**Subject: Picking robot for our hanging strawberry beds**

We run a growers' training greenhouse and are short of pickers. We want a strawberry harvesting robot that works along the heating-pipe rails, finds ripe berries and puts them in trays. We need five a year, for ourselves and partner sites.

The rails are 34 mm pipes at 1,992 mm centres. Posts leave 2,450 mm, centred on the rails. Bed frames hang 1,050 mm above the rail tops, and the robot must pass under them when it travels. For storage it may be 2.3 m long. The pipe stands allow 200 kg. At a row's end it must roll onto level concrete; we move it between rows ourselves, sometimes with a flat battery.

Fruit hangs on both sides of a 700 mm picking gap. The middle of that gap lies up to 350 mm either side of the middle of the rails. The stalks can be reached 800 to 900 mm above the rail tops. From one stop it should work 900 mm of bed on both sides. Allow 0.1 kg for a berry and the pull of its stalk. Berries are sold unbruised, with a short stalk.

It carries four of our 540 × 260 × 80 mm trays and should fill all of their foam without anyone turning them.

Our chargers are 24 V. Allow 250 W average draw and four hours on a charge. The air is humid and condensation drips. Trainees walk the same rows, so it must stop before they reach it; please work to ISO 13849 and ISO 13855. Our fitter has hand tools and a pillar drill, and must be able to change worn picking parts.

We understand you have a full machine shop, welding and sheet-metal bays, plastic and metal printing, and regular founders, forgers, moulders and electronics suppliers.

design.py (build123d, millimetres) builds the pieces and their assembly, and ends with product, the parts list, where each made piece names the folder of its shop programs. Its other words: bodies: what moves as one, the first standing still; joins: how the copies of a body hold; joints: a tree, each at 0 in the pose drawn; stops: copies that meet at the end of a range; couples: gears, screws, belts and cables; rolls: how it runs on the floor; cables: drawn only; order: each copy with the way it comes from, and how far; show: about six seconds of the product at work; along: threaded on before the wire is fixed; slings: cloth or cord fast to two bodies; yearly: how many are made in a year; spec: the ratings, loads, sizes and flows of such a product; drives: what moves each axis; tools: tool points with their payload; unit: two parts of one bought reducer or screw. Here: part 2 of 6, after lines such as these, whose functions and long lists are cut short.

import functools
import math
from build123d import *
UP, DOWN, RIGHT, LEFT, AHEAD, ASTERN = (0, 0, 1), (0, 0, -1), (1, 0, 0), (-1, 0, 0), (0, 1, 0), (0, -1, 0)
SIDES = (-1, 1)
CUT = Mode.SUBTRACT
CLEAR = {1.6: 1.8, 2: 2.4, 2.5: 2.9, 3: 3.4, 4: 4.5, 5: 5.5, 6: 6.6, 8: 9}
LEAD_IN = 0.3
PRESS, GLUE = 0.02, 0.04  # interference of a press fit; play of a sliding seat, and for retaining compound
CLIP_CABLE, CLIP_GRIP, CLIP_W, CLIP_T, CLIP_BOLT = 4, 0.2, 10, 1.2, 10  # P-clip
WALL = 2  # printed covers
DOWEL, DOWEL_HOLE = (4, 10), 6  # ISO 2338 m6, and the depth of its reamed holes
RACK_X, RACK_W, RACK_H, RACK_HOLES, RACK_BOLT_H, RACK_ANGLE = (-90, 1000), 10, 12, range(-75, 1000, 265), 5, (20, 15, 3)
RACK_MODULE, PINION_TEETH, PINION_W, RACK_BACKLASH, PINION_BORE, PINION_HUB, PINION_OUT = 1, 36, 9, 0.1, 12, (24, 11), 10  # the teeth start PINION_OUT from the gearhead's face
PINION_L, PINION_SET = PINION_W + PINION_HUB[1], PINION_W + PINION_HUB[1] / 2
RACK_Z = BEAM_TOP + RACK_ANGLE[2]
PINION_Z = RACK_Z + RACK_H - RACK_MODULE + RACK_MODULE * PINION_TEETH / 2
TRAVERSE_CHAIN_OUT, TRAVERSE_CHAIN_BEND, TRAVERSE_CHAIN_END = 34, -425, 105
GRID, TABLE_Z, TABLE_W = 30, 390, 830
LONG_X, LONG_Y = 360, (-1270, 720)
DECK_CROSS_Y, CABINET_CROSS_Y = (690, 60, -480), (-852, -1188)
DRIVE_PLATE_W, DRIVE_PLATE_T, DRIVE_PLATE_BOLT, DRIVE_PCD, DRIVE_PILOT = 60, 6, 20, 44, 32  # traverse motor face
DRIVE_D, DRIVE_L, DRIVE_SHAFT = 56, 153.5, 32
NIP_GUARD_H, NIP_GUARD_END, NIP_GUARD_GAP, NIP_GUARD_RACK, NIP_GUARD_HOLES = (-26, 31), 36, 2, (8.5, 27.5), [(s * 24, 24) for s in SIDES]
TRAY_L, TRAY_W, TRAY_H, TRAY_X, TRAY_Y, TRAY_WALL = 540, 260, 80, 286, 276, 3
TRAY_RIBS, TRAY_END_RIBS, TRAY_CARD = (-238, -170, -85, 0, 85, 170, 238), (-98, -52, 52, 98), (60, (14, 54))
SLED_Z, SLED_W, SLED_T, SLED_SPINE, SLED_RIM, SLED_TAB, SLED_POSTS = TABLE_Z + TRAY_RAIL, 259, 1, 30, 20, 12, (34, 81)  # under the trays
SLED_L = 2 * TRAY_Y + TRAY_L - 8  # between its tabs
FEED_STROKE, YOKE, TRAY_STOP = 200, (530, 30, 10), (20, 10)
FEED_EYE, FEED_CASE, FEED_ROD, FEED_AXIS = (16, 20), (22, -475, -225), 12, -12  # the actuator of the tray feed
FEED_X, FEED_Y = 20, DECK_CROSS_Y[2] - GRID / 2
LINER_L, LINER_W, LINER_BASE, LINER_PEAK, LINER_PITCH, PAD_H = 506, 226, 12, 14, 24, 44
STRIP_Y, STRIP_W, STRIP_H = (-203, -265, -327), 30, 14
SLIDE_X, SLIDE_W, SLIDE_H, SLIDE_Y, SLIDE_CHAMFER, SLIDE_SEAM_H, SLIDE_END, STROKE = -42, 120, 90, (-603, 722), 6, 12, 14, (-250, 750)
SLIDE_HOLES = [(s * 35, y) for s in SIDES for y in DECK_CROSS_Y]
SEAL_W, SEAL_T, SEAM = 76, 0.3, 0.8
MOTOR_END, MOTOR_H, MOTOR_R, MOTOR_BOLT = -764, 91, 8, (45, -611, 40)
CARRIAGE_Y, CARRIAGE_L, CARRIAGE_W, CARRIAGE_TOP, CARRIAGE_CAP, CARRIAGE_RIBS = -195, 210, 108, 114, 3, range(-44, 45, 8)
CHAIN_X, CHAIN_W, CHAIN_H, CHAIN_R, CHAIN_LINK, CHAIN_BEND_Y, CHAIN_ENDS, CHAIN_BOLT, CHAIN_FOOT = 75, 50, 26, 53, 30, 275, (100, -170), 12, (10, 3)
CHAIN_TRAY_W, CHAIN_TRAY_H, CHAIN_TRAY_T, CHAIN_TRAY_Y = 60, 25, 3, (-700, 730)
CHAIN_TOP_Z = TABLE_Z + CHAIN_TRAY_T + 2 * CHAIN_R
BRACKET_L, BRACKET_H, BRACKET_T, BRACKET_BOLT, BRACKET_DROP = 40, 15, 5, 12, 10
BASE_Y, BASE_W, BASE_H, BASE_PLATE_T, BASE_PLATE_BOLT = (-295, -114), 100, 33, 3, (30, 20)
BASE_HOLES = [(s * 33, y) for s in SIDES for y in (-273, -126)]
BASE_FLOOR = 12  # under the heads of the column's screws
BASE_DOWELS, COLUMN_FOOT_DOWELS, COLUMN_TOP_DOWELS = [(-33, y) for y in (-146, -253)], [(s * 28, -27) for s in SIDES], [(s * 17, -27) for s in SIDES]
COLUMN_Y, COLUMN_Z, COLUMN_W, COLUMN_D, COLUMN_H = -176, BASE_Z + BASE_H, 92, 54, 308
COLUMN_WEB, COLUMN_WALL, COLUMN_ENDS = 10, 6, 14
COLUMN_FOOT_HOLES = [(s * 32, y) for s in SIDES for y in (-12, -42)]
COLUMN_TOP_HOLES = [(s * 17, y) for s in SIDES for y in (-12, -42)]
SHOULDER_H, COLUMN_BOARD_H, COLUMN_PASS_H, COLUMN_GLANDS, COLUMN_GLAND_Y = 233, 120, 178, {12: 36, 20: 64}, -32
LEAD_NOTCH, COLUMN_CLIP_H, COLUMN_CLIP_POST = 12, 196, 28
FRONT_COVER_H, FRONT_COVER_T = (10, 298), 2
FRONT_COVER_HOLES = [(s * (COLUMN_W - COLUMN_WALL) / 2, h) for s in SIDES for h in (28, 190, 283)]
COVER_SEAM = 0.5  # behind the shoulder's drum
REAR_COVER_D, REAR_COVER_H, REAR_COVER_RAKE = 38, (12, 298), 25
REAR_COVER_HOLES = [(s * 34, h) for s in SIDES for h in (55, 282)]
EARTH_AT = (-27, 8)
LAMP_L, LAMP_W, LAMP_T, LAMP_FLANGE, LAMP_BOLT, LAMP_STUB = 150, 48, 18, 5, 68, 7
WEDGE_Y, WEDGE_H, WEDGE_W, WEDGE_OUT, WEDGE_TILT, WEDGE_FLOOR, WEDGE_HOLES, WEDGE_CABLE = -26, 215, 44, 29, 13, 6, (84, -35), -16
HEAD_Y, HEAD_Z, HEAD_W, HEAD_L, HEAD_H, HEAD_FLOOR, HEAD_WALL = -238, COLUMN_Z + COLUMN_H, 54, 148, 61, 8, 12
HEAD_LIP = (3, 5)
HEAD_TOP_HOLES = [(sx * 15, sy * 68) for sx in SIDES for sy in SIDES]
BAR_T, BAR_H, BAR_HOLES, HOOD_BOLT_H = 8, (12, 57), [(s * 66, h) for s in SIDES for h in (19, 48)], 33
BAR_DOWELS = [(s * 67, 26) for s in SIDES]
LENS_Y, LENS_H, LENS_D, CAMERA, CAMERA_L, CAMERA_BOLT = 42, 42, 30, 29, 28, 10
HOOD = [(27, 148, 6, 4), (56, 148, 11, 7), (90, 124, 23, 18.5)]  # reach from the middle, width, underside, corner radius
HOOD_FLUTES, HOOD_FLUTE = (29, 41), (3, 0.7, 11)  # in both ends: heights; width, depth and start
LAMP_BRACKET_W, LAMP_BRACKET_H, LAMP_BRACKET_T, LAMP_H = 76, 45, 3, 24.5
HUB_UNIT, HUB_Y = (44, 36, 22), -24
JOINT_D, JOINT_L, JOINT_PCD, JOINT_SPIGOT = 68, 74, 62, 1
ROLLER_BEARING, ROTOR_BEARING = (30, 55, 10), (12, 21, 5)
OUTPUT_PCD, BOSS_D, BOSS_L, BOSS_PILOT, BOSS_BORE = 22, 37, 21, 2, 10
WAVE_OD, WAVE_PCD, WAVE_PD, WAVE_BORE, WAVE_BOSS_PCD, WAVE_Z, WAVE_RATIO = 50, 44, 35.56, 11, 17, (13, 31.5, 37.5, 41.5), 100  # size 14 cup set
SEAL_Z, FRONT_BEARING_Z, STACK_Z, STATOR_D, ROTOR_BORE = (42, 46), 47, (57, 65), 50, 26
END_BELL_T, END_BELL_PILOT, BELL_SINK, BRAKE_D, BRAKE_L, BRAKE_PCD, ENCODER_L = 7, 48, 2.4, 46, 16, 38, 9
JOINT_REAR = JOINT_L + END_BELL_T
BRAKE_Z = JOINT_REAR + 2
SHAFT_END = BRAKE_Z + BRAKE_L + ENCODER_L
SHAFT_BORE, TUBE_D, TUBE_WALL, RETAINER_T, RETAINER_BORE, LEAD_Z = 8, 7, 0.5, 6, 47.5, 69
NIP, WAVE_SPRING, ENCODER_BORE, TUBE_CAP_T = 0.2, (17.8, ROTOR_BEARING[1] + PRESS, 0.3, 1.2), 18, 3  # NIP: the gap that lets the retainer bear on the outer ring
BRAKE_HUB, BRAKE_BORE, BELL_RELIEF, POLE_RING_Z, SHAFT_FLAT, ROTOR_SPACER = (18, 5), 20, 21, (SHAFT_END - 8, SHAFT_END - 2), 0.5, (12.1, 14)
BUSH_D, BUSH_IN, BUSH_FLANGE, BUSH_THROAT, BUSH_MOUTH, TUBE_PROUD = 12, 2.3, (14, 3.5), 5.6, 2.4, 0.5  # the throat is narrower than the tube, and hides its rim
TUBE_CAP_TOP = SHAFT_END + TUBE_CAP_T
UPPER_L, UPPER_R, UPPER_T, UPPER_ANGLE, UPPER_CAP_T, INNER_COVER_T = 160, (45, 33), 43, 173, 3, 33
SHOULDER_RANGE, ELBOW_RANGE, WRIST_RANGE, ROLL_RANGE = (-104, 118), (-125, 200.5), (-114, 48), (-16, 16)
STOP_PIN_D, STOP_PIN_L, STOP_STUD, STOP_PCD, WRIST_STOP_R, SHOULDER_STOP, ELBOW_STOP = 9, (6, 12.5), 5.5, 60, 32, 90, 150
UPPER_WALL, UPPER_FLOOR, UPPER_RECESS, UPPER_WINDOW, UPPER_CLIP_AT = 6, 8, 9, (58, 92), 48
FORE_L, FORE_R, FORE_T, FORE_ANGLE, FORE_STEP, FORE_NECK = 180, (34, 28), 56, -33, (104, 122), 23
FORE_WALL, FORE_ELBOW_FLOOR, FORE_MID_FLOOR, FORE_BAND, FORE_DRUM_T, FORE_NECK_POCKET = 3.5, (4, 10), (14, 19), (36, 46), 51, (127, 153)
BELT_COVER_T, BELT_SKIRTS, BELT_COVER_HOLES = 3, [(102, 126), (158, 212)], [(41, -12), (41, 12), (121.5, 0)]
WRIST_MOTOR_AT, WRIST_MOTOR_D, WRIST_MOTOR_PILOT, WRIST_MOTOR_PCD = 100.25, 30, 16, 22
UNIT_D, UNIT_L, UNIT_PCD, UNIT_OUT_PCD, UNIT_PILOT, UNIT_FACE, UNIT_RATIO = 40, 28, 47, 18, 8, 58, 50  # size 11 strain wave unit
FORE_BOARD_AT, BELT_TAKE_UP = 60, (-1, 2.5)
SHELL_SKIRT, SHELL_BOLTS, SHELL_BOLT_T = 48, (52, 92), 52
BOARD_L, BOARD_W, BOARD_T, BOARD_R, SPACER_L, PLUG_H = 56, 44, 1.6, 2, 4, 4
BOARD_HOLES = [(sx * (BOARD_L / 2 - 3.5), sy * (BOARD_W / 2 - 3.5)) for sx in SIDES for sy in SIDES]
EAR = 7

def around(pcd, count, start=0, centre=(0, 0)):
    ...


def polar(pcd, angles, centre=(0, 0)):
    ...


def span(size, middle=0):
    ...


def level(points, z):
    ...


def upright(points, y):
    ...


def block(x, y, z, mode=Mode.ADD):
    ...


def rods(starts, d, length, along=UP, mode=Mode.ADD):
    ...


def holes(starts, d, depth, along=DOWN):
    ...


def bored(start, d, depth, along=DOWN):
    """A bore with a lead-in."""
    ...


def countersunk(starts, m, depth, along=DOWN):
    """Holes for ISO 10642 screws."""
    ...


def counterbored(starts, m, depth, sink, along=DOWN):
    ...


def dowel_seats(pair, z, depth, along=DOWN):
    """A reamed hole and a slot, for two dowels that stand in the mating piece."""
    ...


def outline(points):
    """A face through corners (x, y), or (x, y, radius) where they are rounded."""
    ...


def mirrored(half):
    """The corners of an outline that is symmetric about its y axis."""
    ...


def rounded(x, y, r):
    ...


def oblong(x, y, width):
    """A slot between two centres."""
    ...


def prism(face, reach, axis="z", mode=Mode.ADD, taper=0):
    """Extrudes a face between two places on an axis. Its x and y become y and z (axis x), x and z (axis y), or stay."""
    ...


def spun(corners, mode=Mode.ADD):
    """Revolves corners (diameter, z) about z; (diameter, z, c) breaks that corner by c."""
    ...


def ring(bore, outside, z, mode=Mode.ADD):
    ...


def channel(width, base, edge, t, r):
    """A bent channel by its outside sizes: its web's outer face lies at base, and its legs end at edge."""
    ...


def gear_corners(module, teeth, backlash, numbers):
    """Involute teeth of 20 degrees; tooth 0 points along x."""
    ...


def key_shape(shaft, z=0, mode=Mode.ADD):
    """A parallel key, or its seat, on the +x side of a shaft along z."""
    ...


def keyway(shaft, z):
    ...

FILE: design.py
# Tray feed; it draws the trays toward the cabinet, so that the hand reaches the far ends
@functools.cache
def make_tray_sled():
    """It carries a pair of trays between two tabs, and slides on the rails between the guides."""
    deck = SLED_L / 2 - 2 * SLED_T
    with BuildPart() as sled:
        prism(rounded(span(SLED_W), span(2 * deck), 6), (0, SLED_T))
        prism(channel(SLED_L + 2 * SLED_T, 0, SLED_TAB, SLED_T, SLED_T), span(SLED_SPINE), "x")
        for sx in SIDES:
            for sy in SIDES:
                prism(rounded(sorted((sx * SLED_SPINE / 2, sx * (SLED_W / 2 - SLED_RIM))), sorted((sy * SLED_RIM, sy * (deck - SLED_RIM))), 10), (0, SLED_T), mode=CUT)
        holes([(-x, 0, 0) for x in SLED_POSTS], CLEAR[6], SLED_T, UP)
    return sled.part


YOKE_HOLES = [(s * (TRAY_X - x), 0) for s in SIDES for x in SLED_POSTS]


def make_feed_yoke():
    with BuildPart() as yoke:
        block(span(YOKE[0]), span(YOKE[1]), (0, YOKE[2]))
        holes(level([(FEED_X, 0), *YOKE_HOLES], 0), 6, YOKE[2], UP)
    return yoke.part


def feed_eye(y, reach):
    width, height = FEED_EYE
    block(span(width), sorted((y - math.copysign(width / 2, reach), y + reach)), (-height, 0))
    holes([(0, y, 0)], CLEAR[6], height)


def make_feed_actuator():
    """Case and rod have their origin where the rod is screwed to the yoke."""
    size, rear, nose = FEED_CASE
    with BuildPart() as case:
        prism(rounded(span(size), span(size, FEED_AXIS), 4), (rear, nose), "y")
        prism(rounded((0, 2 * size), span(size, FEED_AXIS), 4), (rear, rear + 90), "y")
        feed_eye(FEED_Y, rear - FEED_Y)
        holes([(0, nose, FEED_AXIS)], FEED_ROD + 0.06, 20, ASTERN)
        holes([(0, nose - 20, FEED_AXIS)], FEED_ROD + 4.1, FEED_STROKE + 10, ASTERN)
    return case.part


def make_feed_rod():
    collar = FEED_CASE[2] - 20
    with BuildPart() as rod:
        rods([(0, collar, FEED_AXIS)], FEED_ROD, -collar - FEED_EYE[0] / 2, AHEAD)
        rods([(0, collar, FEED_AXIS)], FEED_ROD + 4, 10, ASTERN)
        feed_eye(0, -FEED_EYE[0])
    return rod.part


DRIVE_HOLES = tuple(around(DRIVE_PCD, 4, 45))


def make_drive_plate():
    """Its origin lies on the pinion's axis."""
    top = TABLE_Z - PINION_Z
    with BuildPart() as plate:
        prism(rounded(span(DRIVE_PLATE_W), (-24, top - 1), 5), (0, DRIVE_PLATE_T))
        holes([(0, 0, 0)], DRIVE_PILOT + 0.4, DRIVE_PLATE_T, UP)
        holes(level(DRIVE_HOLES, 0), CLEAR[5], DRIVE_PLATE_T, UP)
        holes(level(NIP_GUARD_HOLES, 0), CLEAR[4], DRIVE_PLATE_T, UP)
        holes([(s * DRIVE_PLATE_BOLT, top - GRID / 2, 0) for s in SIDES], CLEAR[6], DRIVE_PLATE_T, UP)
    return plate.part


@functools.cache
def make_round_motor(d, length, pilot, shaft, m, places):
    """The case of a round motor or gear motor with its encoder cap; the shaft leaves toward +z."""
    with BuildPart() as case:
        spun([(0, -length), (0.9 * d, -length), (0.9 * d, -0.82 * length), (d, -0.82 * length), (d, 0), (pilot, 0), (pilot, d / 15), (0, d / 15)])
        holes([(0, 0, d / 15)], shaft + 0.06, 0.4 * d + d / 15)
        holes(level(places, 0), m, 2 * m)
    return case.part


@functools.cache
def make_motor_shaft(d, length, inside, flat=0):
    with BuildPart() as shaft:
        spun([(0, -inside), (d, -inside), (d, length, 0.06 * d), (0, length)])
        if flat:
            block((d / 2 - flat, d), span(d), (3, length), CUT)
    return shaft.part


def make_traverse_shaft():
    inside = 0.4 * DRIVE_D - 0.1
    with BuildPart() as shaft:
        spun([(0, -inside), (PINION_BORE, -inside), (PINION_BORE, DRIVE_SHAFT, 0.5), (0, DRIVE_SHAFT)])
        key_shape(PINION_BORE, PINION_OUT + PINION_L / 2, CUT)
    return shaft.part


def make_traverse_pinion():
    """Its teeth start on z = 0, toward the gearhead. The set screw bears on the key."""
    with BuildPart() as pinion:
        rods([(0, 0, 0)], PINION_HUB[0], PINION_L)
        prism(outline(gear_corners(RACK_MODULE, PINION_TEETH, RACK_BACKLASH, range(PINION_TEETH))), (0, PINION_W))
        bored((0, 0, 0), PINION_BORE, PINION_L, UP)
        keyway(PINION_BORE, (0, PINION_L))
        holes([(0, 0, PINION_SET)], 3, PINION_HUB[0] / 2, RIGHT)
    return pinion.part


def make_pinion_guard():
    """It has the drive plate's origin, and comes too close to the rack for a finger to pass."""
    (low, top), inside, rack_top = NIP_GUARD_H, NIP_GUARD_END - WALL, RACK_Z + RACK_H - PINION_Z
    with BuildPart() as guard:
        prism(outline(mirrored([(DRIVE_PLATE_W / 2, low), (DRIVE_PLATE_W / 2, top, 4)])), (DRIVE_PLATE_T, NIP_GUARD_END))
        block(span(DRIVE_PLATE_W - 2 * WALL), (low, top - WALL), (DRIVE_PLATE_T, inside), CUT)
        block(span(DRIVE_PLATE_W), (low, rack_top + NIP_GUARD_GAP), NIP_GUARD_RACK, CUT)
        for x, y in NIP_GUARD_HOLES:
            block(span(9, x), (y - 4.5, top - 1.5), (DRIVE_PLATE_T, inside))
        holes(level(NIP_GUARD_HOLES, DRIVE_PLATE_T), 2.8, 10, UP)
    return guard.part


@functools.cache
def make_tray():
    inset = 10
    body = (span(TRAY_W - 2 * inset), span(TRAY_L - 2 * inset))
    room = [(a + TRAY_WALL, b - TRAY_WALL) for a, b in body]
    with BuildPart() as tray:
        prism(rounded(*body, 16), (0, TRAY_H))
        prism(rounded(span(TRAY_W), span(TRAY_L), 22), (TRAY_H - 8, TRAY_H))
        prism(rounded(span(TRAY_W - 2), span(TRAY_L - 2), 21), (TRAY_H - 26, TRAY_H - 23))
        prism(rounded(span(TRAY_W - 10), span(TRAY_L - 10), 19), (0, 4))
        for y in TRAY_RIBS:
            block(span(TRAY_W - 11), span(3, y), (0, TRAY_H - 4))
        for x in TRAY_END_RIBS:
            block(span(3, x), span(TRAY_L - 11), (0, TRAY_H - 4))
        block(span(TRAY_CARD[0]), span(TRAY_L - 8), TRAY_CARD[1])  # card holders on the end walls
        prism(rounded(*room, 13), (TRAY_WALL, TRAY_H), mode=CUT)
        for s in SIDES:
            for y in TRAY_RIBS[1:-1]:
                block(span(1.6, s * room[0][1]), span(2, y), (TRAY_WALL, TRAY_H - 4))
            for x in TRAY_END_RIBS[1:-1]:
                block(span(2, x), span(1.6, s * room[1][1]), (TRAY_WALL, TRAY_H - 4))
        prism(rounded(span(TRAY_W - 14), span(TRAY_L - 14), 16), (TRAY_H - 4, TRAY_H), mode=CUT)
    return tray.part


@functools.cache
def make_liner():
    rows, columns = int((LINER_L - 24) / (LINER_PITCH / 2 * math.sqrt(3))), int(LINER_W / LINER_PITCH)
    peaks = [((i - (columns - 1 - j % 2) / 2) * LINER_PITCH, (j - rows / 2) * LINER_PITCH / 2 * math.sqrt(3), LINER_BASE) for j in range(rows + 1) for i in range(columns - j % 2)]
    with BuildPart() as liner:
        prism(rounded(span(LINER_W), span(LINER_L), 14), (0, LINER_BASE))
        with Locations(*peaks):
            Cone(LINER_PITCH / 2 - 1, 3.5, LINER_PEAK, align=(Align.CENTER, Align.CENTER, Align.MIN))
    return liner.part


@functools.cache
def make_liner_pad():
    with BuildPart() as pad:
        prism(rounded(span(LINER_W), span(LINER_L), 14), (0, PAD_H))
    return pad.part


@functools.cache
def make_foam_strip():
    with BuildPart() as strip:
        prism(rounded(span(STRIP_W), (0, STRIP_H), 3), span(LINER_W), "x")
    return strip.part


# Slide
def screw_heads(points, way):
    """The button heads of a bought unit's own screws."""
    rods(points, 7.5, 1.6, way)
    holes([Vector(p) + Vector(way) * 1.6 for p in points], 2.8, 1.2, -Vector(way))


def slide_section(inset=0):
    half, top = SLIDE_W / 2 - inset, SLIDE_H - inset
    return outline(mirrored([(half, inset), (half, top - SLIDE_CHAMFER), (half - SLIDE_CHAMFER, top)]))


SEAL_Y = (SLIDE_Y[0], SLIDE_Y[1] - SLIDE_END - SEAM)


def make_slide_body():
    """With the housing of its motor."""
    (bolt_x, bolt_y, bolt_h), half, housing = MOTOR_BOLT, SLIDE_W / 2, (MOTOR_END, SLIDE_Y[0] - SEAM)
    with BuildPart() as body:
        prism(outline(mirrored([(half, 0), (half, MOTOR_H, MOTOR_R)])), housing, "y")
        prism(slide_section(), SEAL_Y, "y")
        prism(slide_section(2 * SEAM), (housing[1], SLIDE_Y[1]), "y")
        prism(slide_section(), (SLIDE_Y[1] - SLIDE_END, SLIDE_Y[1]), "y")
        block(span(SEAL_W), SEAL_Y, (SLIDE_H - SEAL_T, SLIDE_H), CUT)
        for s in SIDES:
            block(span(2 * SEAM, s * half), SEAL_Y, span(SEAM, SLIDE_SEAM_H), CUT)
            block(span(2 * SEAM, s * half), housing, span(SEAM, MOTOR_H - 2 * MOTOR_R), CUT)
            screw_heads([(s * bolt_x, bolt_y, MOTOR_H), (s * bolt_x, SLIDE_Y[1] - SLIDE_END / 2, SLIDE_H)], UP)
            screw_heads([(s * half, bolt_y, bolt_h)], (s, 0, 0))
        holes(level(SLIDE_HOLES, 0), 6, 16, UP)
    return body.part


def make_slide_strip():
    """Drawn flat under the slider."""
    with BuildPart() as strip:
        block(span(SEAL_W), SEAL_Y, (SLIDE_H - SEAL_T, SLIDE_H))
    return strip.part


BRACKET_Y = CHAIN_ENDS[1] + CHAIN_FOOT[0]
BRACKET_HOLES = [(CARRIAGE_W / 2, BRACKET_Y + s * BRACKET_BOLT, CHAIN_TOP_Z - TABLE_Z - BRACKET_DROP) for s in SIDES]


def make_slider():
    """Its end caps are ribbed."""
    height = (SLIDE_H + 0.05, CARRIAGE_TOP)
    with BuildPart() as slider:
        block(span(CARRIAGE_W), span(CARRIAGE_L, CARRIAGE_Y), height)
        prism(rounded(span(CARRIAGE_W - 1), (height[0], height[1] - 0.5), 2), span(CARRIAGE_L + 2 * CARRIAGE_CAP, CARRIAGE_Y), "y")
        for s in SIDES:
            for x in CARRIAGE_RIBS:
                block(span(4, x), span(3, CARRIAGE_Y + s * (CARRIAGE_L / 2 + CARRIAGE_CAP)), (CARRIAGE_TOP - 14, CARRIAGE_TOP - 4), CUT)
        holes(level(BASE_HOLES, CARRIAGE_TOP), 6, 15)
        dowel_seats(BASE_DOWELS, CARRIAGE_TOP, DOWEL_HOLE)
        holes(BRACKET_HOLES, 4, 10, LEFT)
    return slider.part


CHAIN_TRAY_HOLES = [y - math.copysign(GRID / 2, y) for y in DECK_CROSS_Y[1:]]


def make_chain_tray():
    with BuildPart() as tray:
        block(span(CHAIN_TRAY_W), CHAIN_TRAY_Y, (0, CHAIN_TRAY_H))
        block(span(CHAIN_TRAY_W - 2 * CHAIN_TRAY_T), CHAIN_TRAY_Y, (CHAIN_TRAY_T, CHAIN_TRAY_H), CUT)
        countersunk([(0, y, CHAIN_TRAY_T) for y in CHAIN_TRAY_HOLES], 4, CHAIN_TRAY_T)
        holes([(s * CHAIN_BOLT, CHAIN_ENDS[0] + CHAIN_FOOT[0], CHAIN_TRAY_T) for s in SIDES], 4, CHAIN_TRAY_T)
    return tray.part


def make_chain_bracket():
    """Its heel lies against the slider, its top on z = 0."""
    middle = CHAIN_X - SLIDE_X - CARRIAGE_W / 2
    reach = middle + CHAIN_W / 2 + 2
    with BuildPart() as bracket:
        prism(outline([(0, 0), (reach, 0), (reach, -BRACKET_T), (BRACKET_T, -BRACKET_T), (BRACKET_T, -BRACKET_H), (0, -BRACKET_H)]), span(BRACKET_L), "y")
        holes([(0, s * BRACKET_BOLT, -BRACKET_DROP) for s in SIDES], CLEAR[4], BRACKET_T, RIGHT)
        holes([(middle + s * CHAIN_BOLT, 0, 0) for s in SIDES], 4, BRACKET_T)
    return bracket.part


def energy_chain(fixed, moving, hung):
    """Its origin is the middle of its bend, and its runs end at y = fixed and y = moving. Outer and inner links overlap at their pins.

    The moving end lies on its bracket, or is hung under it.
    """
    half, (bolt, foot), turn = CHAIN_H / 2, CHAIN_FOOT, round(math.pi * CHAIN_R / CHAIN_LINK)
    run = lambda end, z: [Vector((end + half) * k / n, z) for n in [max(int(-(end + half) / CHAIN_LINK + 0.2), 1)] for k in range(1, n + 1)]
    pins = [*run(fixed, -CHAIN_R)[::-1], *[Vector(0, -CHAIN_R).rotate(Axis.Z, 180 * k / turn) for k in range(turn + 1)], *run(moving, CHAIN_R)]
    links = [(Location((a + b) / 2, math.degrees(math.atan2((b - a).Y, (b - a).X))), (b - a).length) for a, b in zip(pins, pins[1:])]
    plates = []
    for first, height in ((0, CHAIN_H), (1, CHAIN_H - 1)):
        with BuildSketch() as side:
            for place, length in links[first::2]:
                with Locations(place):
                    SlotCenterToCenter(length, height)
            with Locations(*pins):
                Circle(4, mode=CUT)
        plates.append(side.sketch)
    with BuildSketch() as bars:
        for place, _ in links[1:-1]:
            with Locations(place):
                with Locations((0, half - 2.5), (0, 2.5 - half)):
                    Rectangle(14, 2.5)
    with BuildPart() as chain:
        for s in SIDES:
            prism(plates[0], span(3, s * (CHAIN_W / 2 - 1.5)), "x")
            prism(plates[1], span(3, s * (CHAIN_W / 2 - 4)), "x")
        prism(bars.sketch, span(CHAIN_W - 5.5), "x")
        for end, z in ((fixed, -CHAIN_R - half), (moving, CHAIN_R + half - foot if hung else CHAIN_R - half)):
            block(span(CHAIN_W - 0.4), (end, end + 2 * bolt), (z, z + foot))
            holes([(s * CHAIN_BOLT, end + bolt, z) for s in SIDES], CLEAR[4], foot, UP)
    return chain.part


def make_cable_chain():
    return energy_chain(CHAIN_ENDS[0] - CHAIN_BEND_Y, CHAIN_ENDS[1] - CHAIN_BEND_Y, False)


def make_traverse_chain():
    return energy_chain(TRAVERSE_CHAIN_BEND - TRAVERSE_CHAIN_END, TRAVERSE_CHAIN_BEND + LONG_X - CHAIN_FOOT[0], True)


# Column and head
BASE_DOWEL_HOLES = [(x, y - COLUMN_Y, 0) for x, y in BASE_DOWELS]


def make_base_block():
    with BuildPart() as base:
        prism(outline(mirrored([(BASE_W / 2, BASE_Y[0] - COLUMN_Y), (BASE_W / 2, BASE_Y[1] - COLUMN_Y, 4)])), (0, BASE_H))
        prism(rounded(span(44), (BASE_Y[0] - COLUMN_Y - 20, BASE_Y[1] - COLUMN_Y - 10), 8), (0, BASE_H - 9), mode=CUT)
        holes([(x, y - COLUMN_Y, 0) for x, y in BASE_HOLES], CLEAR[6], BASE_H, UP)
        counterbored(level(COLUMN_FOOT_HOLES, 0), 5, BASE_H, BASE_H - BASE_FLOOR, UP)
        holes(BASE_DOWEL_HOLES, DOWEL[0], DOWEL_HOLE, UP)
        dowel_seats(COLUMN_FOOT_DOWELS, BASE_H, DOWEL_HOLE)
        holes([(s * BASE_PLATE_BOLT[0], BASE_Y[0] - COLUMN_Y, BASE_PLATE_BOLT[1]) for s in SIDES], 5, 12, AHEAD)
    return base.part


def make_base_plate():
    with BuildPart() as plate:
        prism(rounded(span(BASE_W), (0.5, BASE_H), 1), (0, BASE_PLATE_T))
        holes([(s * BASE_PLATE_BOLT[0], BASE_PLATE_BOLT[1], 0) for s in SIDES], CLEAR[5], BASE_PLATE_T, UP)
    return plate.part


def make_column():
    """Its origin lies under the middle of its web; the pocket opens toward the arm."""
    half, middle = COLUMN_W / 2, -COLUMN_D / 2
    with BuildPart() as column:
        prism(outline(mirrored([(half, 0), (half, COLUMN_H, 8)])), (-COLUMN_D, 0), "y")
        prism(rounded(span(COLUMN_W - 2 * COLUMN_WALL), (COLUMN_ENDS, COLUMN_H - COLUMN_ENDS), 10.5), (-COLUMN_D, -COLUMN_WEB), "y", CUT)
        holes([(0, 0, SHOULDER_H)], END_BELL_PILOT, COLUMN_WEB, ASTERN)
        holes(upright(around(JOINT_PCD, 6, 0, (0, SHOULDER_H)), 0), CLEAR[3], COLUMN_WEB, ASTERN)
        holes([(0, 0, COLUMN_PASS_H)], 16, COLUMN_WEB, ASTERN)
        block(span(LEAD_NOTCH), (-COLUMN_WEB, 0), (COLUMN_PASS_H, SHOULDER_H), CUT)  # the leads of brake and encoder trail through it as the module goes in
        holes([(CLIP_BOLT, 0, COLUMN_CLIP_H)], 4, COLUMN_WEB, ASTERN)
        holes([(y, 0, COLUMN_BOARD_H + x) for x, y in BOARD_HOLES], 2.5, COLUMN_WEB, ASTERN)
        holes(upright(REAR_COVER_HOLES, 0), 3, 8, ASTERN)
        holes(upright(FRONT_COVER_HOLES, -COLUMN_D), 2.5, 8, AHEAD)
        holes(level(COLUMN_FOOT_HOLES, 0), 5, COLUMN_ENDS - 2.5, UP)
        holes(level(COLUMN_TOP_HOLES, COLUMN_H), 5, COLUMN_ENDS - 2.5)
        holes([(0, middle, COLUMN_H)], 14, COLUMN_ENDS)
        holes(level(COLUMN_FOOT_DOWELS, 0), DOWEL[0], DOWEL_HOLE, UP)
        holes(level(COLUMN_TOP_DOWELS, COLUMN_H), DOWEL[0], DOWEL_HOLE)
        for m, h in COLUMN_GLANDS.items():
            holes([(half, COLUMN_GLAND_Y, h)], m, COLUMN_WALL, LEFT)
        holes([(-half, *EARTH_AT)], 4, 11, RIGHT)
        for s in SIDES:
            holes([(s * half, WEDGE_Y, WEDGE_H + WEDGE_HOLES[0])], 4, 9, (-s, 0, 0))
            holes([(s * half, WEDGE_Y, WEDGE_H + WEDGE_HOLES[1])], 4, COLUMN_WALL, (-s, 0, 0))
            holes([(s * half, WEDGE_Y, WEDGE_H + WEDGE_CABLE)], 7, COLUMN_WALL, (-s, 0, 0))
    return column.part


def make_column_cover(heights, places):
    """The column's front is closed by two sheets that meet at the shoulder, so that either comes off with the arm in place."""
    with BuildPart() as cover:
        prism(rounded(span(COLUMN_W), heights, 0.5), (0, FRONT_COVER_T))
        holes([(0, SHOULDER_H, 0)], JOINT_D + 1, FRONT_COVER_T, UP)
        holes(level(places, 0), CLEAR[2.5], FRONT_COVER_T, UP)
    return cover.part


def make_front_cover():
    return make_column_cover((FRONT_COVER_H[0], SHOULDER_H - COVER_SEAM / 2), [p for p in FRONT_COVER_HOLES if p[1] < SHOULDER_H])


def make_neck_cover():
    return make_column_cover((SHOULDER_H + COVER_SEAM / 2, FRONT_COVER_H[1]), [p for p in FRONT_COVER_HOLES if p[1] > SHOULDER_H])


def make_rear_cover():
    low, top = REAR_COVER_H
    with BuildPart() as cover:
        prism(outline([(0, low), (REAR_COVER_D, low + REAR_COVER_RAKE, 4), (REAR_COVER_D, top, 14), (0, top)]), span(COLUMN_W), "x")
        prism(outline([(0, low + 2.5), (REAR_COVER_D - WALL, low + REAR_COVER_RAKE + 1), (REAR_COVER_D - WALL, top - WALL, 12), (0, top - WALL)]), span(COLUMN_W - 2 * WALL), "x", CUT)
        rods(upright(REAR_COVER_HOLES, 0), 10.5, REAR_COVER_D - 1.5, AHEAD)
        counterbored(upright(REAR_COVER_HOLES, REAR_COVER_D), 3, REAR_COVER_D, REAR_COVER_D - 4, ASTERN)
    return cover.part


WEDGE_FACE = Plane((WEDGE_OUT, 0, 0), x_dir=Vector(UP).rotate(Axis.Y, -WEDGE_TILT), z_dir=Vector(RIGHT).rotate(Axis.Y, -WEDGE_TILT))


@functools.cache
def make_lamp_wedge():
    """It lies on the column's side at x = 0, and tips the lamp up toward the fruit."""
    on_face = lambda along, out=0: tuple(WEDGE_FACE.from_local_coords((along, 0, out)))[::2]
    low, top, end = WEDGE_HOLES[1] - 49, COLUMN_H - WEDGE_H, LAMP_L / 2 + 1
    with BuildPart() as wedge:
        prism(outline([(0, low), on_face(-end), on_face(end), (0, on_face(end)[1])]), span(WEDGE_W), "y")
        prism(outline(mirrored([(WEDGE_W / 2, 0), (WEDGE_W / 2, top, 14)])), (0, WEDGE_FLOOR), "x")
        prism(outline([(WEDGE_FLOOR, -64), on_face(-58, 1), on_face(56, 1), (WEDGE_FLOOR, 54)]), span(WEDGE_W - 6), "y", CUT)
        holes([(0, 0, z) for z in WEDGE_HOLES], CLEAR[4], WEDGE_FLOOR, RIGHT)
        holes([(0, 0, WEDGE_CABLE)], 7, WEDGE_FLOOR, RIGHT)
        holes([WEDGE_FACE.from_local_coords((s * LAMP_BOLT, 0, 0)) for s in SIDES], 2.3, 10, -WEDGE_FACE.z_dir)
    return wedge.part


@functools.cache
def make_lamp_body():
    with BuildPart() as body:
        prism(rounded(span(LAMP_L), span(LAMP_W), 9), (0, LAMP_FLANGE))
        prism(rounded(span(2 * LAMP_BOLT - 12), span(LAMP_W), 9), (LAMP_FLANGE, LAMP_T - 2))
        rods([(0, 0, 0)], 8, LAMP_STUB, DOWN)
        holes([(s * LAMP_BOLT, 0, 0) for s in SIDES], CLEAR[3], LAMP_FLANGE, UP)
    return body.part


@functools.cache
def make_lamp_window():
    with BuildPart() as window:
        prism(rounded(span(2 * LAMP_BOLT - 18), span(LAMP_W - 4), 7), (LAMP_T - 2, LAMP_T + 1))
        fillet(window.edges().group_by(Axis.Z)[-1], 2)
    return window.part


HEAD_FOOT_HOLES, HEAD_FOOT_DOWELS = [[(x, y + COLUMN_Y - HEAD_Y) for x, y in places] for places in (COLUMN_TOP_HOLES, COLUMN_TOP_DOWELS)]
HEAD_SIDE_DOWELS = {s: [(s * HEAD_W / 2, y, h) for y, h in BAR_DOWELS] for s in SIDES}
HEAD_PASS_Y = COLUMN_Y - COLUMN_D / 2 - HEAD_Y


def ears(size, at):
    return [(at[0], at[1] + s * (size[0] / 2 + EAR)) for s in SIDES]


def make_head_frame():
    with BuildPart() as frame:
        block(span(HEAD_W), span(HEAD_L), (0, HEAD_H))
        block(span(HEAD_W), span(HEAD_L + 2 * HEAD_LIP[0]), (0, HEAD_LIP[1]))
        block(span(HEAD_W), span(HEAD_L - 2 * HEAD_WALL), (HEAD_FLOOR, HEAD_H), CUT)
        holes(level(HEAD_FOOT_HOLES, 0), CLEAR[5], HEAD_FLOOR, UP)
        dowel_seats(HEAD_FOOT_DOWELS, 0, HEAD_FLOOR, UP)
        holes([(0, HEAD_PASS_Y, 0)], 14, HEAD_FLOOR, UP)
        holes(level(ears(HUB_UNIT, (0, HUB_Y)), 0), 4, HEAD_FLOOR, UP)
        holes(level(HEAD_TOP_HOLES, HEAD_H), 4, 9)
        for s in SIDES:
            holes([(s * HEAD_W / 2, y, h) for y, h in BAR_HOLES], 4, 11, (-s, 0, 0))
            holes(HEAD_SIDE_DOWELS[s], DOWEL[0], DOWEL_HOLE, (-s, 0, 0))
    return frame.part


CAMERA_HOLES = [(s * CAMERA_BOLT, s * CAMERA_BOLT) for s in SIDES]


@functools.cache
def make_camera_bar():
    """Its back lies on z = 0; x runs along the slide, y up."""
    half = HOOD[0][1] / 2 - WALL
    with BuildPart() as bar:
        prism(rounded(span(2 * half), BAR_H, 3), (0, BAR_T))
        holes(level(BAR_HOLES, 0), CLEAR[4], BAR_T, UP)
        dowel_seats(BAR_DOWELS, 0, BAR_T, UP)
        for s in SIDES:
            holes([(s * LENS_Y, LENS_H, 0)], 12, BAR_T, UP)
            holes([(s * LENS_Y + x, LENS_H + y, 0) for x, y in CAMERA_HOLES], CLEAR[3], BAR_T, UP)
            holes([(s * half, HOOD_BOLT_H, BAR_T / 2)], 3, 9, (-s, 0, 0))
    return bar.part

@functools.cache
def make_camera():
    front = HOOD[-1][0] - HOOD[0][0] - BAR_T - 1
    with BuildPart() as camera:
        prism(rounded(span(CAMERA), span(CAMERA), 3), (0, CAMERA_L))
        spun([(0, CAMERA_L), (25, CAMERA_L), (25, CAMERA_L + 6), (LENS_D, CAMERA_L + 6), (LENS_D, front), (LENS_D - 3, front), (18, front - 4), (10, front - 2.8), (0, front - 2.5)])
        rods([(0, 0, 0)], 10, BAR_T, DOWN)  # its plug
        holes(level(CAMERA_HOLES, 0), 3, 6, UP)
    return camera.part


@functools.cache
def make_camera_hood():
    """Open toward the head frame at z = 0, like the camera bar."""
    rear = HOOD[0][0]
    section = lambda reach, width, low, r, wall: rounded(span(width - 2 * wall), (low + wall, HEAD_H - wall), r - wall).moved(Pos(0, 0, reach - rear))
    with BuildPart() as hood:
        loft([section(*row, 0) for row in HOOD], ruled=True)
        loft([*[section(*row, WALL) for row in HOOD[:-1]], section(HOOD[-1][0] - WALL, *HOOD[-1][1:], WALL)], ruled=True, mode=CUT)
        holes([(s * LENS_Y, LENS_H, HOOD[-1][0] - rear) for s in SIDES], LENS_D + 1, WALL)
        holes([(-HEAD_L / 2, HOOD_BOLT_H, BAR_T / 2)], CLEAR[3], HEAD_L, RIGHT)
        width, depth, start = HOOD_FLUTE
        for s in SIDES:
            for h in HOOD_FLUTES:
                block(span(2 * depth, s * HEAD_L / 2), span(width, h), (start, HOOD[-1][0] - rear), CUT)
    return hood.part


def make_lamp_bracket():
    t = LAMP_BRACKET_T
    with BuildPart() as bracket:
        prism(channel(LAMP_BRACKET_W, 0, LAMP_BRACKET_H, t, t), span(LAMP_L), "y")
        holes(level(HEAD_TOP_HOLES, t), CLEAR[4], t)
        holes([(0, 0, t)], 12, t)
        holes([(-LAMP_BRACKET_W / 2, s * LAMP_BOLT, LAMP_H) for s in SIDES], 3, LAMP_BRACKET_W, RIGHT)
        holes([(-LAMP_BRACKET_W / 2, 0, LAMP_H)], 9, LAMP_BRACKET_W, RIGHT)
    return bracket.part


@functools.cache
def make_unit(length, width, height):
    """A cased electrical unit with two mounting ears, a row of terminals and cooling ribs."""
    with BuildPart() as unit:
        prism(rounded(span(width), span(length), 3), (0, height - 6))
        block(span(min(width, 30)), span(length + 4 * EAR), (0, 3))
        block(span(width - 8), (length / 2 - 14, length / 2 - 3), (0, height))
        for k in range(int(width / 10)):
            block(span(2, (k + 0.5 - int(width / 10) / 2) * 8), (3 - length / 2, length / 2 - 20), (0, height - 2))
        holes(level(ears((length,), (0, 0)), 0), CLEAR[4], 3, UP)
    return unit.part


@functools.cache
def make_driver_board():
    with BuildPart() as board:
        prism(rounded(span(BOARD_L), span(BOARD_W), BOARD_R), (0, BOARD_T))
        holes(level(BOARD_HOLES, 0), 2.7, BOARD_T, UP)
    return board.part


def make_hand_board():
    return make_driver_board()


# Joint module
BELL_SCREWS, BRAKE_SCREWS = around(JOINT_PCD, 3, 30), around(BRAKE_PCD, 3, 90)
REAR_BEARING_Z, STATOR_SEAT = JOINT_L - 1, STATOR_D + GLUE


@functools.cache
def make_joint_housing():
    seat, width = ROLLER_BEARING[1:]
    small, bonded, c = ROTOR_BEARING[1] - PRESS / 2, ROTOR_BEARING[1] + 0.03, LEAD_IN
    with BuildPart() as housing:
        spun([(seat, NIP - JOINT_SPIGOT, c), (JOINT_D, NIP - JOINT_SPIGOT, c), (JOINT_D, JOINT_L, c), (STATOR_SEAT, JOINT_L, c), (STATOR_SEAT, STACK_Z[0]), (47.5, STACK_Z[0]), (47.5, FRONT_BEARING_Z + 5),
              (bonded, FRONT_BEARING_Z + 5, c), (bonded, FRONT_BEARING_Z), (18.5, FRONT_BEARING_Z), (18.5, SEAL_Z[1]), (small, SEAL_Z[1]), (small, WAVE_Z[2] + 1, c), (37, WAVE_Z[2] + 1), (37, WAVE_Z[2]),
              (WAVE_OD, WAVE_Z[2]), (WAVE_OD, WAVE_Z[1]), (WAVE_OD + 1, WAVE_Z[1] - 0.5), (WAVE_OD + 1, width), (seat, width)])
        holes(level(around(JOINT_PCD, 6), -JOINT_SPIGOT), 3, 9, UP)
        holes(level(around(WAVE_PCD, 6), WAVE_Z[2]), 3, 9, UP)
        holes(level(around(JOINT_PCD, 6), JOINT_L), 3, 11)
        holes(level(BELL_SCREWS, JOINT_L), 2, 7)
        holes([(0, JOINT_D / 2, LEAD_Z)], 5, 10, ASTERN)
    return housing.part


@functools.cache
def make_end_bell():
    seat, c = ROTOR_BEARING[1], LEAD_IN
    floor = REAR_BEARING_Z + ROTOR_BEARING[2] + WAVE_SPRING[3]
    with BuildPart() as bell:
        spun([(seat, JOINT_L - 2, c), (STATOR_SEAT - 0.03, JOINT_L - 2, c), (STATOR_SEAT - 0.03, JOINT_L), (JOINT_D, JOINT_L, c), (JOINT_D, JOINT_REAR, c), (END_BELL_PILOT - 0.03, JOINT_REAR),
              (END_BELL_PILOT - 0.03, BRAKE_Z, c), (BELL_RELIEF, BRAKE_Z, c), (BELL_RELIEF, JOINT_REAR), (18, JOINT_REAR), (18, floor), (seat, floor)])
        holes(level(around(JOINT_PCD, 6), JOINT_L), CLEAR[3], END_BELL_T, UP)
        counterbored(level(BELL_SCREWS, JOINT_REAR), 2, END_BELL_T, BELL_SINK)
        holes(level(BRAKE_SCREWS, BRAKE_Z), 3, BRAKE_Z - JOINT_L + 2)
    return bell.part


@functools.cache
def make_output_hub():
    bore, _, width = ROLLER_BEARING
    with BuildPart() as hub:
        spun([(TUBE_D + 0.1, BOSS_PILOT + 0.2), (bore, BOSS_PILOT + 0.2, LEAD_IN), (bore, width), (BOSS_D, width), (BOSS_D, WAVE_Z[0], LEAD_IN), (WAVE_BORE - PRESS, WAVE_Z[0]),
              (WAVE_BORE - PRESS, WAVE_Z[0] + 2.5, LEAD_IN), (TUBE_D + 0.1, WAVE_Z[0] + 2.5)])
        holes(level(around(OUTPUT_PCD, 6), 0), 4, WAVE_Z[0], UP)
        holes(level(around(WAVE_BOSS_PCD, 6, 30), 0), 4, WAVE_Z[0], UP)
    return hub.part


@functools.cache
def make_joint_boss():
    """It stands between a link and the output hub, and clamps the inner ring."""
    pilot = ROLLER_BEARING[0] - 0.03
    with BuildPart() as boss:
        spun([(BOSS_BORE, BOSS_PILOT, 0.5), (pilot, BOSS_PILOT, LEAD_IN), (pilot, 0), (BOSS_D, 0), (BOSS_D, -BOSS_L), (pilot, -BOSS_L), (pilot, 0.2 - BOSS_L - BOSS_PILOT, LEAD_IN), (BOSS_BORE, 0.2 - BOSS_L - BOSS_PILOT, 0.5)])
        holes(level(around(OUTPUT_PCD, 6), BOSS_PILOT), CLEAR[4], BOSS_L + 2 * BOSS_PILOT)
    return boss.part


def make_bearing_retainer():
    face, spigot = -JOINT_SPIGOT - RETAINER_T, ROLLER_BEARING[1] - 0.05
    with BuildPart() as retainer:
        spun([(RETAINER_BORE, face, LEAD_IN), (JOINT_D, face, LEAD_IN), (JOINT_D, -JOINT_SPIGOT), (spigot, -JOINT_SPIGOT), (spigot, 0, LEAD_IN), (RETAINER_BORE, 0)])
        holes(level(around(JOINT_PCD, 6), face), CLEAR[3], RETAINER_T, UP)
        holes(level(polar(STOP_PCD, [SHOULDER_STOP]), face), 4, RETAINER_T, UP)
    return retainer.part


FLAT_X = ROTOR_BEARING[0] / 2 - SHAFT_FLAT


@functools.cache
def make_rotor_shaft():
    """The seal's track and the tail are eased, so that each bearing slides up to its seat. The flat drives brake hub and encoder ring."""
    journal, shoulder, c = ROTOR_BEARING[0] + PRESS / 2, FRONT_BEARING_Z + ROTOR_BEARING[2], LEAD_IN
    eased = ROTOR_BEARING[0] - GLUE
    with BuildPart() as shaft:
        spun([(SHAFT_BORE, WAVE_Z[1]), (10 - GLUE, WAVE_Z[1], c), (10 - GLUE, WAVE_Z[3]), (eased, WAVE_Z[3], c), (eased, SEAL_Z[1]), (journal, FRONT_BEARING_Z), (journal, shoulder), (14.5, shoulder),
              (14.5, STACK_Z[0] - 2), (29, STACK_Z[0] - 2), (29, STACK_Z[0]), (ROTOR_BORE - GLUE, STACK_Z[0]), (ROTOR_BORE - GLUE, STACK_Z[1], c), (14.5, STACK_Z[1]), (14.5, REAR_BEARING_Z),
              (journal, REAR_BEARING_Z), (journal, JOINT_REAR - 1), (eased, JOINT_REAR), (eased, SHAFT_END, c), (SHAFT_BORE, SHAFT_END)])
        block((FLAT_X, eased), span(eased), (BRAKE_Z - 1, SHAFT_END), CUT)
    return shaft.part


@functools.cache
def make_cable_tube():
    with BuildPart() as tube:
        ring(TUBE_D - 2 * TUBE_WALL, TUBE_D, (-BOSS_L - UPPER_FLOOR - TUBE_PROUD, TUBE_CAP_TOP + TUBE_PROUD))
    return tube.part


@functools.cache
def make_tube_bush():
    """One covers each end of a cable tube, and leads the cable out over a round mouth. Its flange lies on z = 0."""
    (flange, top), step = BUSH_FLANGE, 2 * TUBE_PROUD
    with BuildPart() as bush:
        spun([(TUBE_D + 0.1, -BUSH_IN, LEAD_IN), (BUSH_D + 3 * PRESS, -BUSH_IN, LEAD_IN), (BUSH_D + 3 * PRESS, 0), (flange, 0), (flange, top, LEAD_IN), (BUSH_THROAT, top), (BUSH_THROAT, step), (TUBE_D + 0.1, step)])
        fillet(bush.edges().filter_by(GeomType.CIRCLE).group_by(Axis.Z)[-1].sort_by(SortBy.RADIUS)[0], BUSH_MOUTH)
    return bush.part


@functools.cache
def make_tube_cap():
    """Piloted in the encoder; its bush bears the cable tube's rear end and keeps it off the rotor shaft."""
    top, pilot = TUBE_CAP_TOP, ENCODER_BORE - 0.04
    with BuildPart() as cap:
        spun([(14, SHAFT_END - 1.3), (pilot, SHAFT_END - 1.3, LEAD_IN), (pilot, SHAFT_END), (BRAKE_D, SHAFT_END, LEAD_IN), (BRAKE_D, top, LEAD_IN), (BUSH_D, top, LEAD_IN), (BUSH_D, top - BUSH_IN), (14, top - BUSH_IN)])
        holes(level(BRAKE_SCREWS, top), CLEAR[3], TUBE_CAP_T)
    return cap.part


@functools.cache
def make_circular_spline():
    with BuildPart() as spline:
        ring(WAVE_PD + 0.1, WAVE_OD, WAVE_Z[1:3])
        holes(level(around(WAVE_PCD, 6), WAVE_Z[1]), 3.5, 6, UP)
    return spline.part


@functools.cache
def make_flexspline():
    low, mouth, d = WAVE_Z[0], WAVE_Z[2], WAVE_PD - 0.2
    with BuildPart() as cup:
        spun([(WAVE_BORE, low), (23, low), (23, low + 0.3), (d - 3.4, low + 0.3), (d - 0.4, low + 1.8), (d - 0.4, WAVE_Z[1] - 0.5), (d, WAVE_Z[1]), (d, mouth), (d - 1.3, mouth), (d - 1.3, low + 2),
              (d - 3.8, low + 0.8), (23, low + 0.8), (23, low + 3), (WAVE_BORE, low + 3)])
        holes(level(around(WAVE_BOSS_PCD, 6, 30), low), CLEAR[4], 3, UP)
    return cup.part


@functools.cache
def make_wave_generator():
    with BuildPart() as plug:
        spun([(10, WAVE_Z[1]), (WAVE_PD - 1.7, WAVE_Z[1]), (WAVE_PD - 1.7, WAVE_Z[2] - 0.3), (16, WAVE_Z[2] - 0.3), (16, WAVE_Z[3]), (10, WAVE_Z[3])])
        ring(27, 31, (WAVE_Z[1], WAVE_Z[1] + 2.5), CUT)
    return plug.part


@functools.cache
def make_lip_seal():
    bore, outside = ROTOR_BEARING[0] - GLUE, ROTOR_BEARING[1]
    with BuildPart() as seal:
        spun([(bore, SEAL_Z[0] + 0.5), (bore + 2, SEAL_Z[0]), (bore + 3, SEAL_Z[1] - 1.2), (outside - 2.4, SEAL_Z[1] - 1.2), (outside - 2.4, SEAL_Z[0]), (outside, SEAL_Z[0]), (outside, SEAL_Z[1]), (bore + 1.5, SEAL_Z[1])])
    return seal.part


@functools.cache
def make_stator():
    with BuildPart() as stator:
        ring(35, STATOR_D, STACK_Z)
        ring(36, 46.8, (STACK_Z[0] - 4, STACK_Z[1] + 6))
    return stator.part


@functools.cache
def make_rotor():
    with BuildPart() as rotor:
        ring(ROTOR_BORE, 33.8, STACK_Z)
    return rotor.part


@functools.cache
def make_brake():
    with BuildPart() as brake:
        ring(BRAKE_BORE, BRAKE_D, (BRAKE_Z, BRAKE_Z + BRAKE_L))
        ring(BRAKE_BORE, 32, (BRAKE_Z + 1.5, BRAKE_Z + 6), CUT)
        holes(level(BRAKE_SCREWS, BRAKE_Z), CLEAR[3], BRAKE_L, UP)
    return brake.part


def flatted_hub(outside, z):
    ring(ROTOR_BEARING[0], outside, z)
    block((FLAT_X + GLUE / 2, FLAT_X + 1), span(6), z)


@functools.cache
def make_brake_disc():
    """Spacers locate the hub. The disc floats on the hub's splines and finds its own gaps; the two are drawn as one."""
    with BuildPart() as disc:
        flatted_hub(BRAKE_HUB[0], (BRAKE_Z, BRAKE_Z + BRAKE_HUB[1]))
        ring(17, 31, (BRAKE_Z + 1.7, BRAKE_Z + 5.7))
    return disc.part


@functools.cache
def make_encoder():
    low = BRAKE_Z + BRAKE_L
    with BuildPart() as reader:
        spun([(21, low), (BRAKE_D, low), (BRAKE_D, SHAFT_END, 0.5), (ENCODER_BORE, SHAFT_END), (ENCODER_BORE, SHAFT_END - 1.5), (21, SHAFT_END - 1.5)])
        holes(level(BRAKE_SCREWS, low), CLEAR[3], ENCODER_L, UP)
    return reader.part


@functools.cache
def make_encoder_ring():
    with BuildPart() as poles:
        flatted_hub(20, POLE_RING_Z)
    return poles.part


# Upper arm; its origin lies on the shoulder axis, on the face toward the column
TAPER = math.asin((UPPER_R[0] - UPPER_R[1]) / UPPER_L)


def upper_edge(along, inset):
    """Half the upper arm's width at that place, inset from its flank."""
    return (UPPER_R[0] - inset - along * math.sin(TAPER)) / math.cos(TAPER)


def upper_outline(inset=0, start=None, end=None):
    """Two round ends and their tangents; a pocket is cut off square at start or end."""
    (big, small), s, c = [r - inset for r in UPPER_R], math.sin(TAPER), math.cos(TAPER)
    near = (big * s, big * c) if start is None else (start, upper_edge(start, inset))
    far = (UPPER_L + small * s, small * c) if end is None else (end, upper_edge(end, inset))
    with BuildSketch() as face:
        Polygon(near, (near[0], -near[1]), (far[0], -far[1]), far, align=None)
        for x, r, square in ((0, big, start), (UPPER_L, small, end)):
            if square is None:
                with Locations((x, 0)):
                    Circle(r)
            else:
                fillet([v for v in face.vertices() if abs(v.X - square) < 0.01], 8.5)
    return face.sketch


CAP_HOLES = [*around(2 * UPPER_R[0] - UPPER_WALL, 3)[1:], (100, upper_edge(100, UPPER_WALL / 2))]
INNER_COVER_HOLES = [(UPPER_L + UPPER_R[1] - UPPER_WALL / 2, 0), *[(50, s * upper_edge(50, UPPER_WALL / 2)) for s in SIDES]]

# The upper arm has two short stop pins at the shoulder, and the long pin of the retainer meets one at each end of the range.
# At the elbow it has one, which the forearm's long pin meets from either side, so that the arm stretches out over the trays at +x.
STOP_APART = 2 * math.degrees(math.asin(STOP_PIN_D / STOP_PCD))
SHOULDER_STOPS = polar(STOP_PCD, [UPPER_ANGLE + end - 90 - SHOULDER_STOP + s * STOP_APART for s, end in zip(SIDES, SHOULDER_RANGE)])
ELBOW_STOPS = polar(STOP_PCD, [UPPER_ANGLE - FORE_ANGLE - ELBOW_RANGE[0] + ELBOW_STOP + STOP_APART], (UPPER_L, 0))


def make_upper_arm():
    """Pocketed from both faces, so that the cable runs from the shoulder's bore through a window to the elbow's."""
    with BuildPart() as arm:
        prism(upper_outline(), (0, UPPER_T))
        prism(upper_outline(UPPER_WALL), (0, UPPER_RECESS), mode=CUT)
        prism(upper_outline(UPPER_WALL, start=UPPER_WINDOW[0]), (0, UPPER_T - UPPER_FLOOR), mode=CUT)
        prism(upper_outline(UPPER_WALL, end=UPPER_WINDOW[1]), (UPPER_RECESS + UPPER_FLOOR, UPPER_T), mode=CUT)
        for x, z, way in ((0, UPPER_RECESS, UP), (UPPER_L, UPPER_T, DOWN)):
            bored((x, 0, z), ROLLER_BEARING[0], BOSS_PILOT, way)
            holes([(x, 0, z)], BUSH_D, UPPER_FLOOR, way)
            holes(level(around(OUTPUT_PCD, 6, 0, (x, 0)), z), CLEAR[4], UPPER_FLOOR, way)
        holes([*level([*SHOULDER_STOPS, (UPPER_CLIP_AT, CLIP_BOLT)], UPPER_RECESS + UPPER_FLOOR), *level(ELBOW_STOPS, UPPER_T)], 4, UPPER_FLOOR)
        holes(level(CAP_HOLES, UPPER_T), 2.5, 7)
        holes(level(INNER_COVER_HOLES, 0), 3, 10, UP)
    return arm.part


def make_arm_cap():
    with BuildPart() as cap:
        prism(upper_outline(end=UPPER_L - (STOP_PCD + STOP_PIN_D) / 2 - 1.5), (0, UPPER_CAP_T))
        holes(level(CAP_HOLES, 0), CLEAR[2.5], UPPER_CAP_T, UP)
    return cap.part


def make_inner_cover():
    with BuildPart() as cover:
        prism(upper_outline(), (-INNER_COVER_T, 0))
        fillet(cover.edges().group_by(Axis.Z)[0], 0.6)
        prism(upper_outline(WALL), (WALL - INNER_COVER_T, 0), mode=CUT)
        rods(level(INNER_COVER_HOLES, 0), UPPER_WALL - 0.4, INNER_COVER_T - 1, DOWN)
        holes(level(INNER_COVER_HOLES, 0), CLEAR[3], INNER_COVER_T)
        holes([(0, 0, 0)], JOINT_D + 2, INNER_COVER_T)
    return cover.part


# Forearm; its origin lies on the elbow axis, on the face toward the upper arm
def fore_outline(inset=0):
    wide, neck, (a, b) = FORE_R[0] - inset, FORE_NECK - inset, [x - 0.3 * inset for x in FORE_STEP]
    with BuildSketch() as face:
        Polygon((0, wide), (0, -wide), (a, -wide), (b, -neck), (FORE_L, -neck), (FORE_L, neck), (b, neck), (a, wide), align=None)
        Circle(wide)
        with Locations((FORE_L, 0)):
            Circle(FORE_R[1] - inset)
        fillet([v for v in face.vertices() if 1 < v.X < FORE_L], 10)
    return face.sketch


def fore_pocket(x, r):
    """The inside of the forearm's wall between two places along it, with corners for the cutter."""
    with BuildSketch() as face:
        add(fore_outline(FORE_WALL))
        with Locations((sum(x) / 2, 0)):
            Rectangle(x[1] - x[0], 4 * FORE_R[0], mode=Mode.INTERSECT)
        fillet([v for v in face.vertices() if min(abs(v.X - end) for end in x) < 0.01], r)
    return face.sketch


FORE_BOARD_HOLES = [(FORE_BOARD_AT + y, x) for x, y in BOARD_HOLES]
WRIST_MOTOR_HOLES = tuple(around(WRIST_MOTOR_PCD, 4))
WRIST_MOTOR_SCREWS = [(0, s * WRIST_MOTOR_PCD / 2) for s in SIDES]
NECK_ROOF, WRIST_STOP = 7, (FORE_L - WRIST_STOP_R, 0, FORE_DRUM_T)
SHELL_END = WRIST_MOTOR_AT + WRIST_MOTOR_D / 2 + 3


def make_forearm():
    """Its floor retains the elbow's bearing; the belt runs on one side of the floor, and motor and board stand on the other."""
    wide, inside, (low, seat), (belt, floor) = span(4 * FORE_R[0]), FORE_R[0] - FORE_WALL, FORE_ELBOW_FLOOR, FORE_MID_FLOOR
    with BuildPart() as arm:
        prism(fore_outline(), (0, FORE_T))
        block((-50, FORE_BAND[0]), wide, (0, low), CUT)
        block((-50, 22), wide, (seat, FORE_T), CUT)
        holes([(0, 0, FORE_T)], JOINT_D + 5, FORE_T - seat)
        prism(outline([(0, inside), (0, -inside), (FORE_STEP[0] - 1, -inside, 10), (SHELL_END, -22, 7), (SHELL_END, 22, 7), (FORE_STEP[0] - 1, inside, 10)]), (floor, FORE_T), mode=CUT)
        rods([(0, 0, seat)], ROLLER_BEARING[1] - 0.05, JOINT_SPIGOT)
        holes([(0, 0, 0)], RETAINER_BORE, floor, UP)
        holes(level(around(JOINT_PCD, 6), low), CLEAR[3], seat - low, UP)
        holes(level(polar(STOP_PCD, [ELBOW_STOP]), low), 4, seat - low, UP)
        prism(fore_pocket((FORE_BAND[1], FORE_L + 50), 5), (0, belt), mode=CUT)
        for x in BELT_SKIRTS:
            block(x, wide, (0, seat), CUT)
        rods(level(BELT_COVER_HOLES[2:], 0), 6.5, belt)
        prism(rounded(FORE_NECK_POCKET, span(2 * (FORE_NECK - FORE_WALL)), 6), (belt, FORE_DRUM_T - NECK_ROOF), mode=CUT)
        block((WRIST_STOP[0] - 7, FORE_L + 50), wide, (FORE_DRUM_T, FORE_T), CUT)
        holes([WRIST_STOP], 4, NECK_ROOF)
        bored((FORE_L, 0, FORE_DRUM_T), UNIT_D, UNIT_L + 1)
        holes([(FORE_L, 0, FORE_DRUM_T)], 32, FORE_DRUM_T)
        holes(level(around(UNIT_PCD, 4, 45, (FORE_L, 0)), FORE_DRUM_T), 3, 9)
        for y, width in ((0, WRIST_MOTOR_PILOT + 0.1), *[(y, CLEAR[3]) for _, y in WRIST_MOTOR_SCREWS]):  # the motor slides to take the belt and to tension it
            prism(oblong([WRIST_MOTOR_AT + x for x in BELT_TAKE_UP], y, width), FORE_MID_FLOOR, mode=CUT)
        holes(level(FORE_BOARD_HOLES, floor), 2.5, floor)
        holes(level(BELT_COVER_HOLES, 0), 2.5, 8, UP)
        for s in SIDES:
            holes([(x, s * FORE_R[0], SHELL_BOLT_T) for x in SHELL_BOLTS], 3, FORE_WALL, (0, -s, 0))
    return arm.part


def make_belt_cover():
    with BuildPart() as cover:
        prism(fore_outline(), (-BELT_COVER_T, FORE_ELBOW_FLOOR[1] - 0.3))
        prism(fore_outline(WALL), (0, FORE_T), mode=CUT)
        for x in ((-50, BELT_SKIRTS[0][0] + 0.3), (BELT_SKIRTS[0][1] - 0.3, BELT_SKIRTS[1][0] + 0.3)):
            block(x, span(4 * FORE_R[0]), (0, FORE_T), CUT)
        prism(oblong((-2 * FORE_R[0], 0), 0, BOSS_D + 4), (-BELT_COVER_T, 0), mode=CUT)  # forked, to come off past the elbow
        holes(level(BELT_COVER_HOLES, 0), CLEAR[2.5], BELT_COVER_T)
    return cover.part
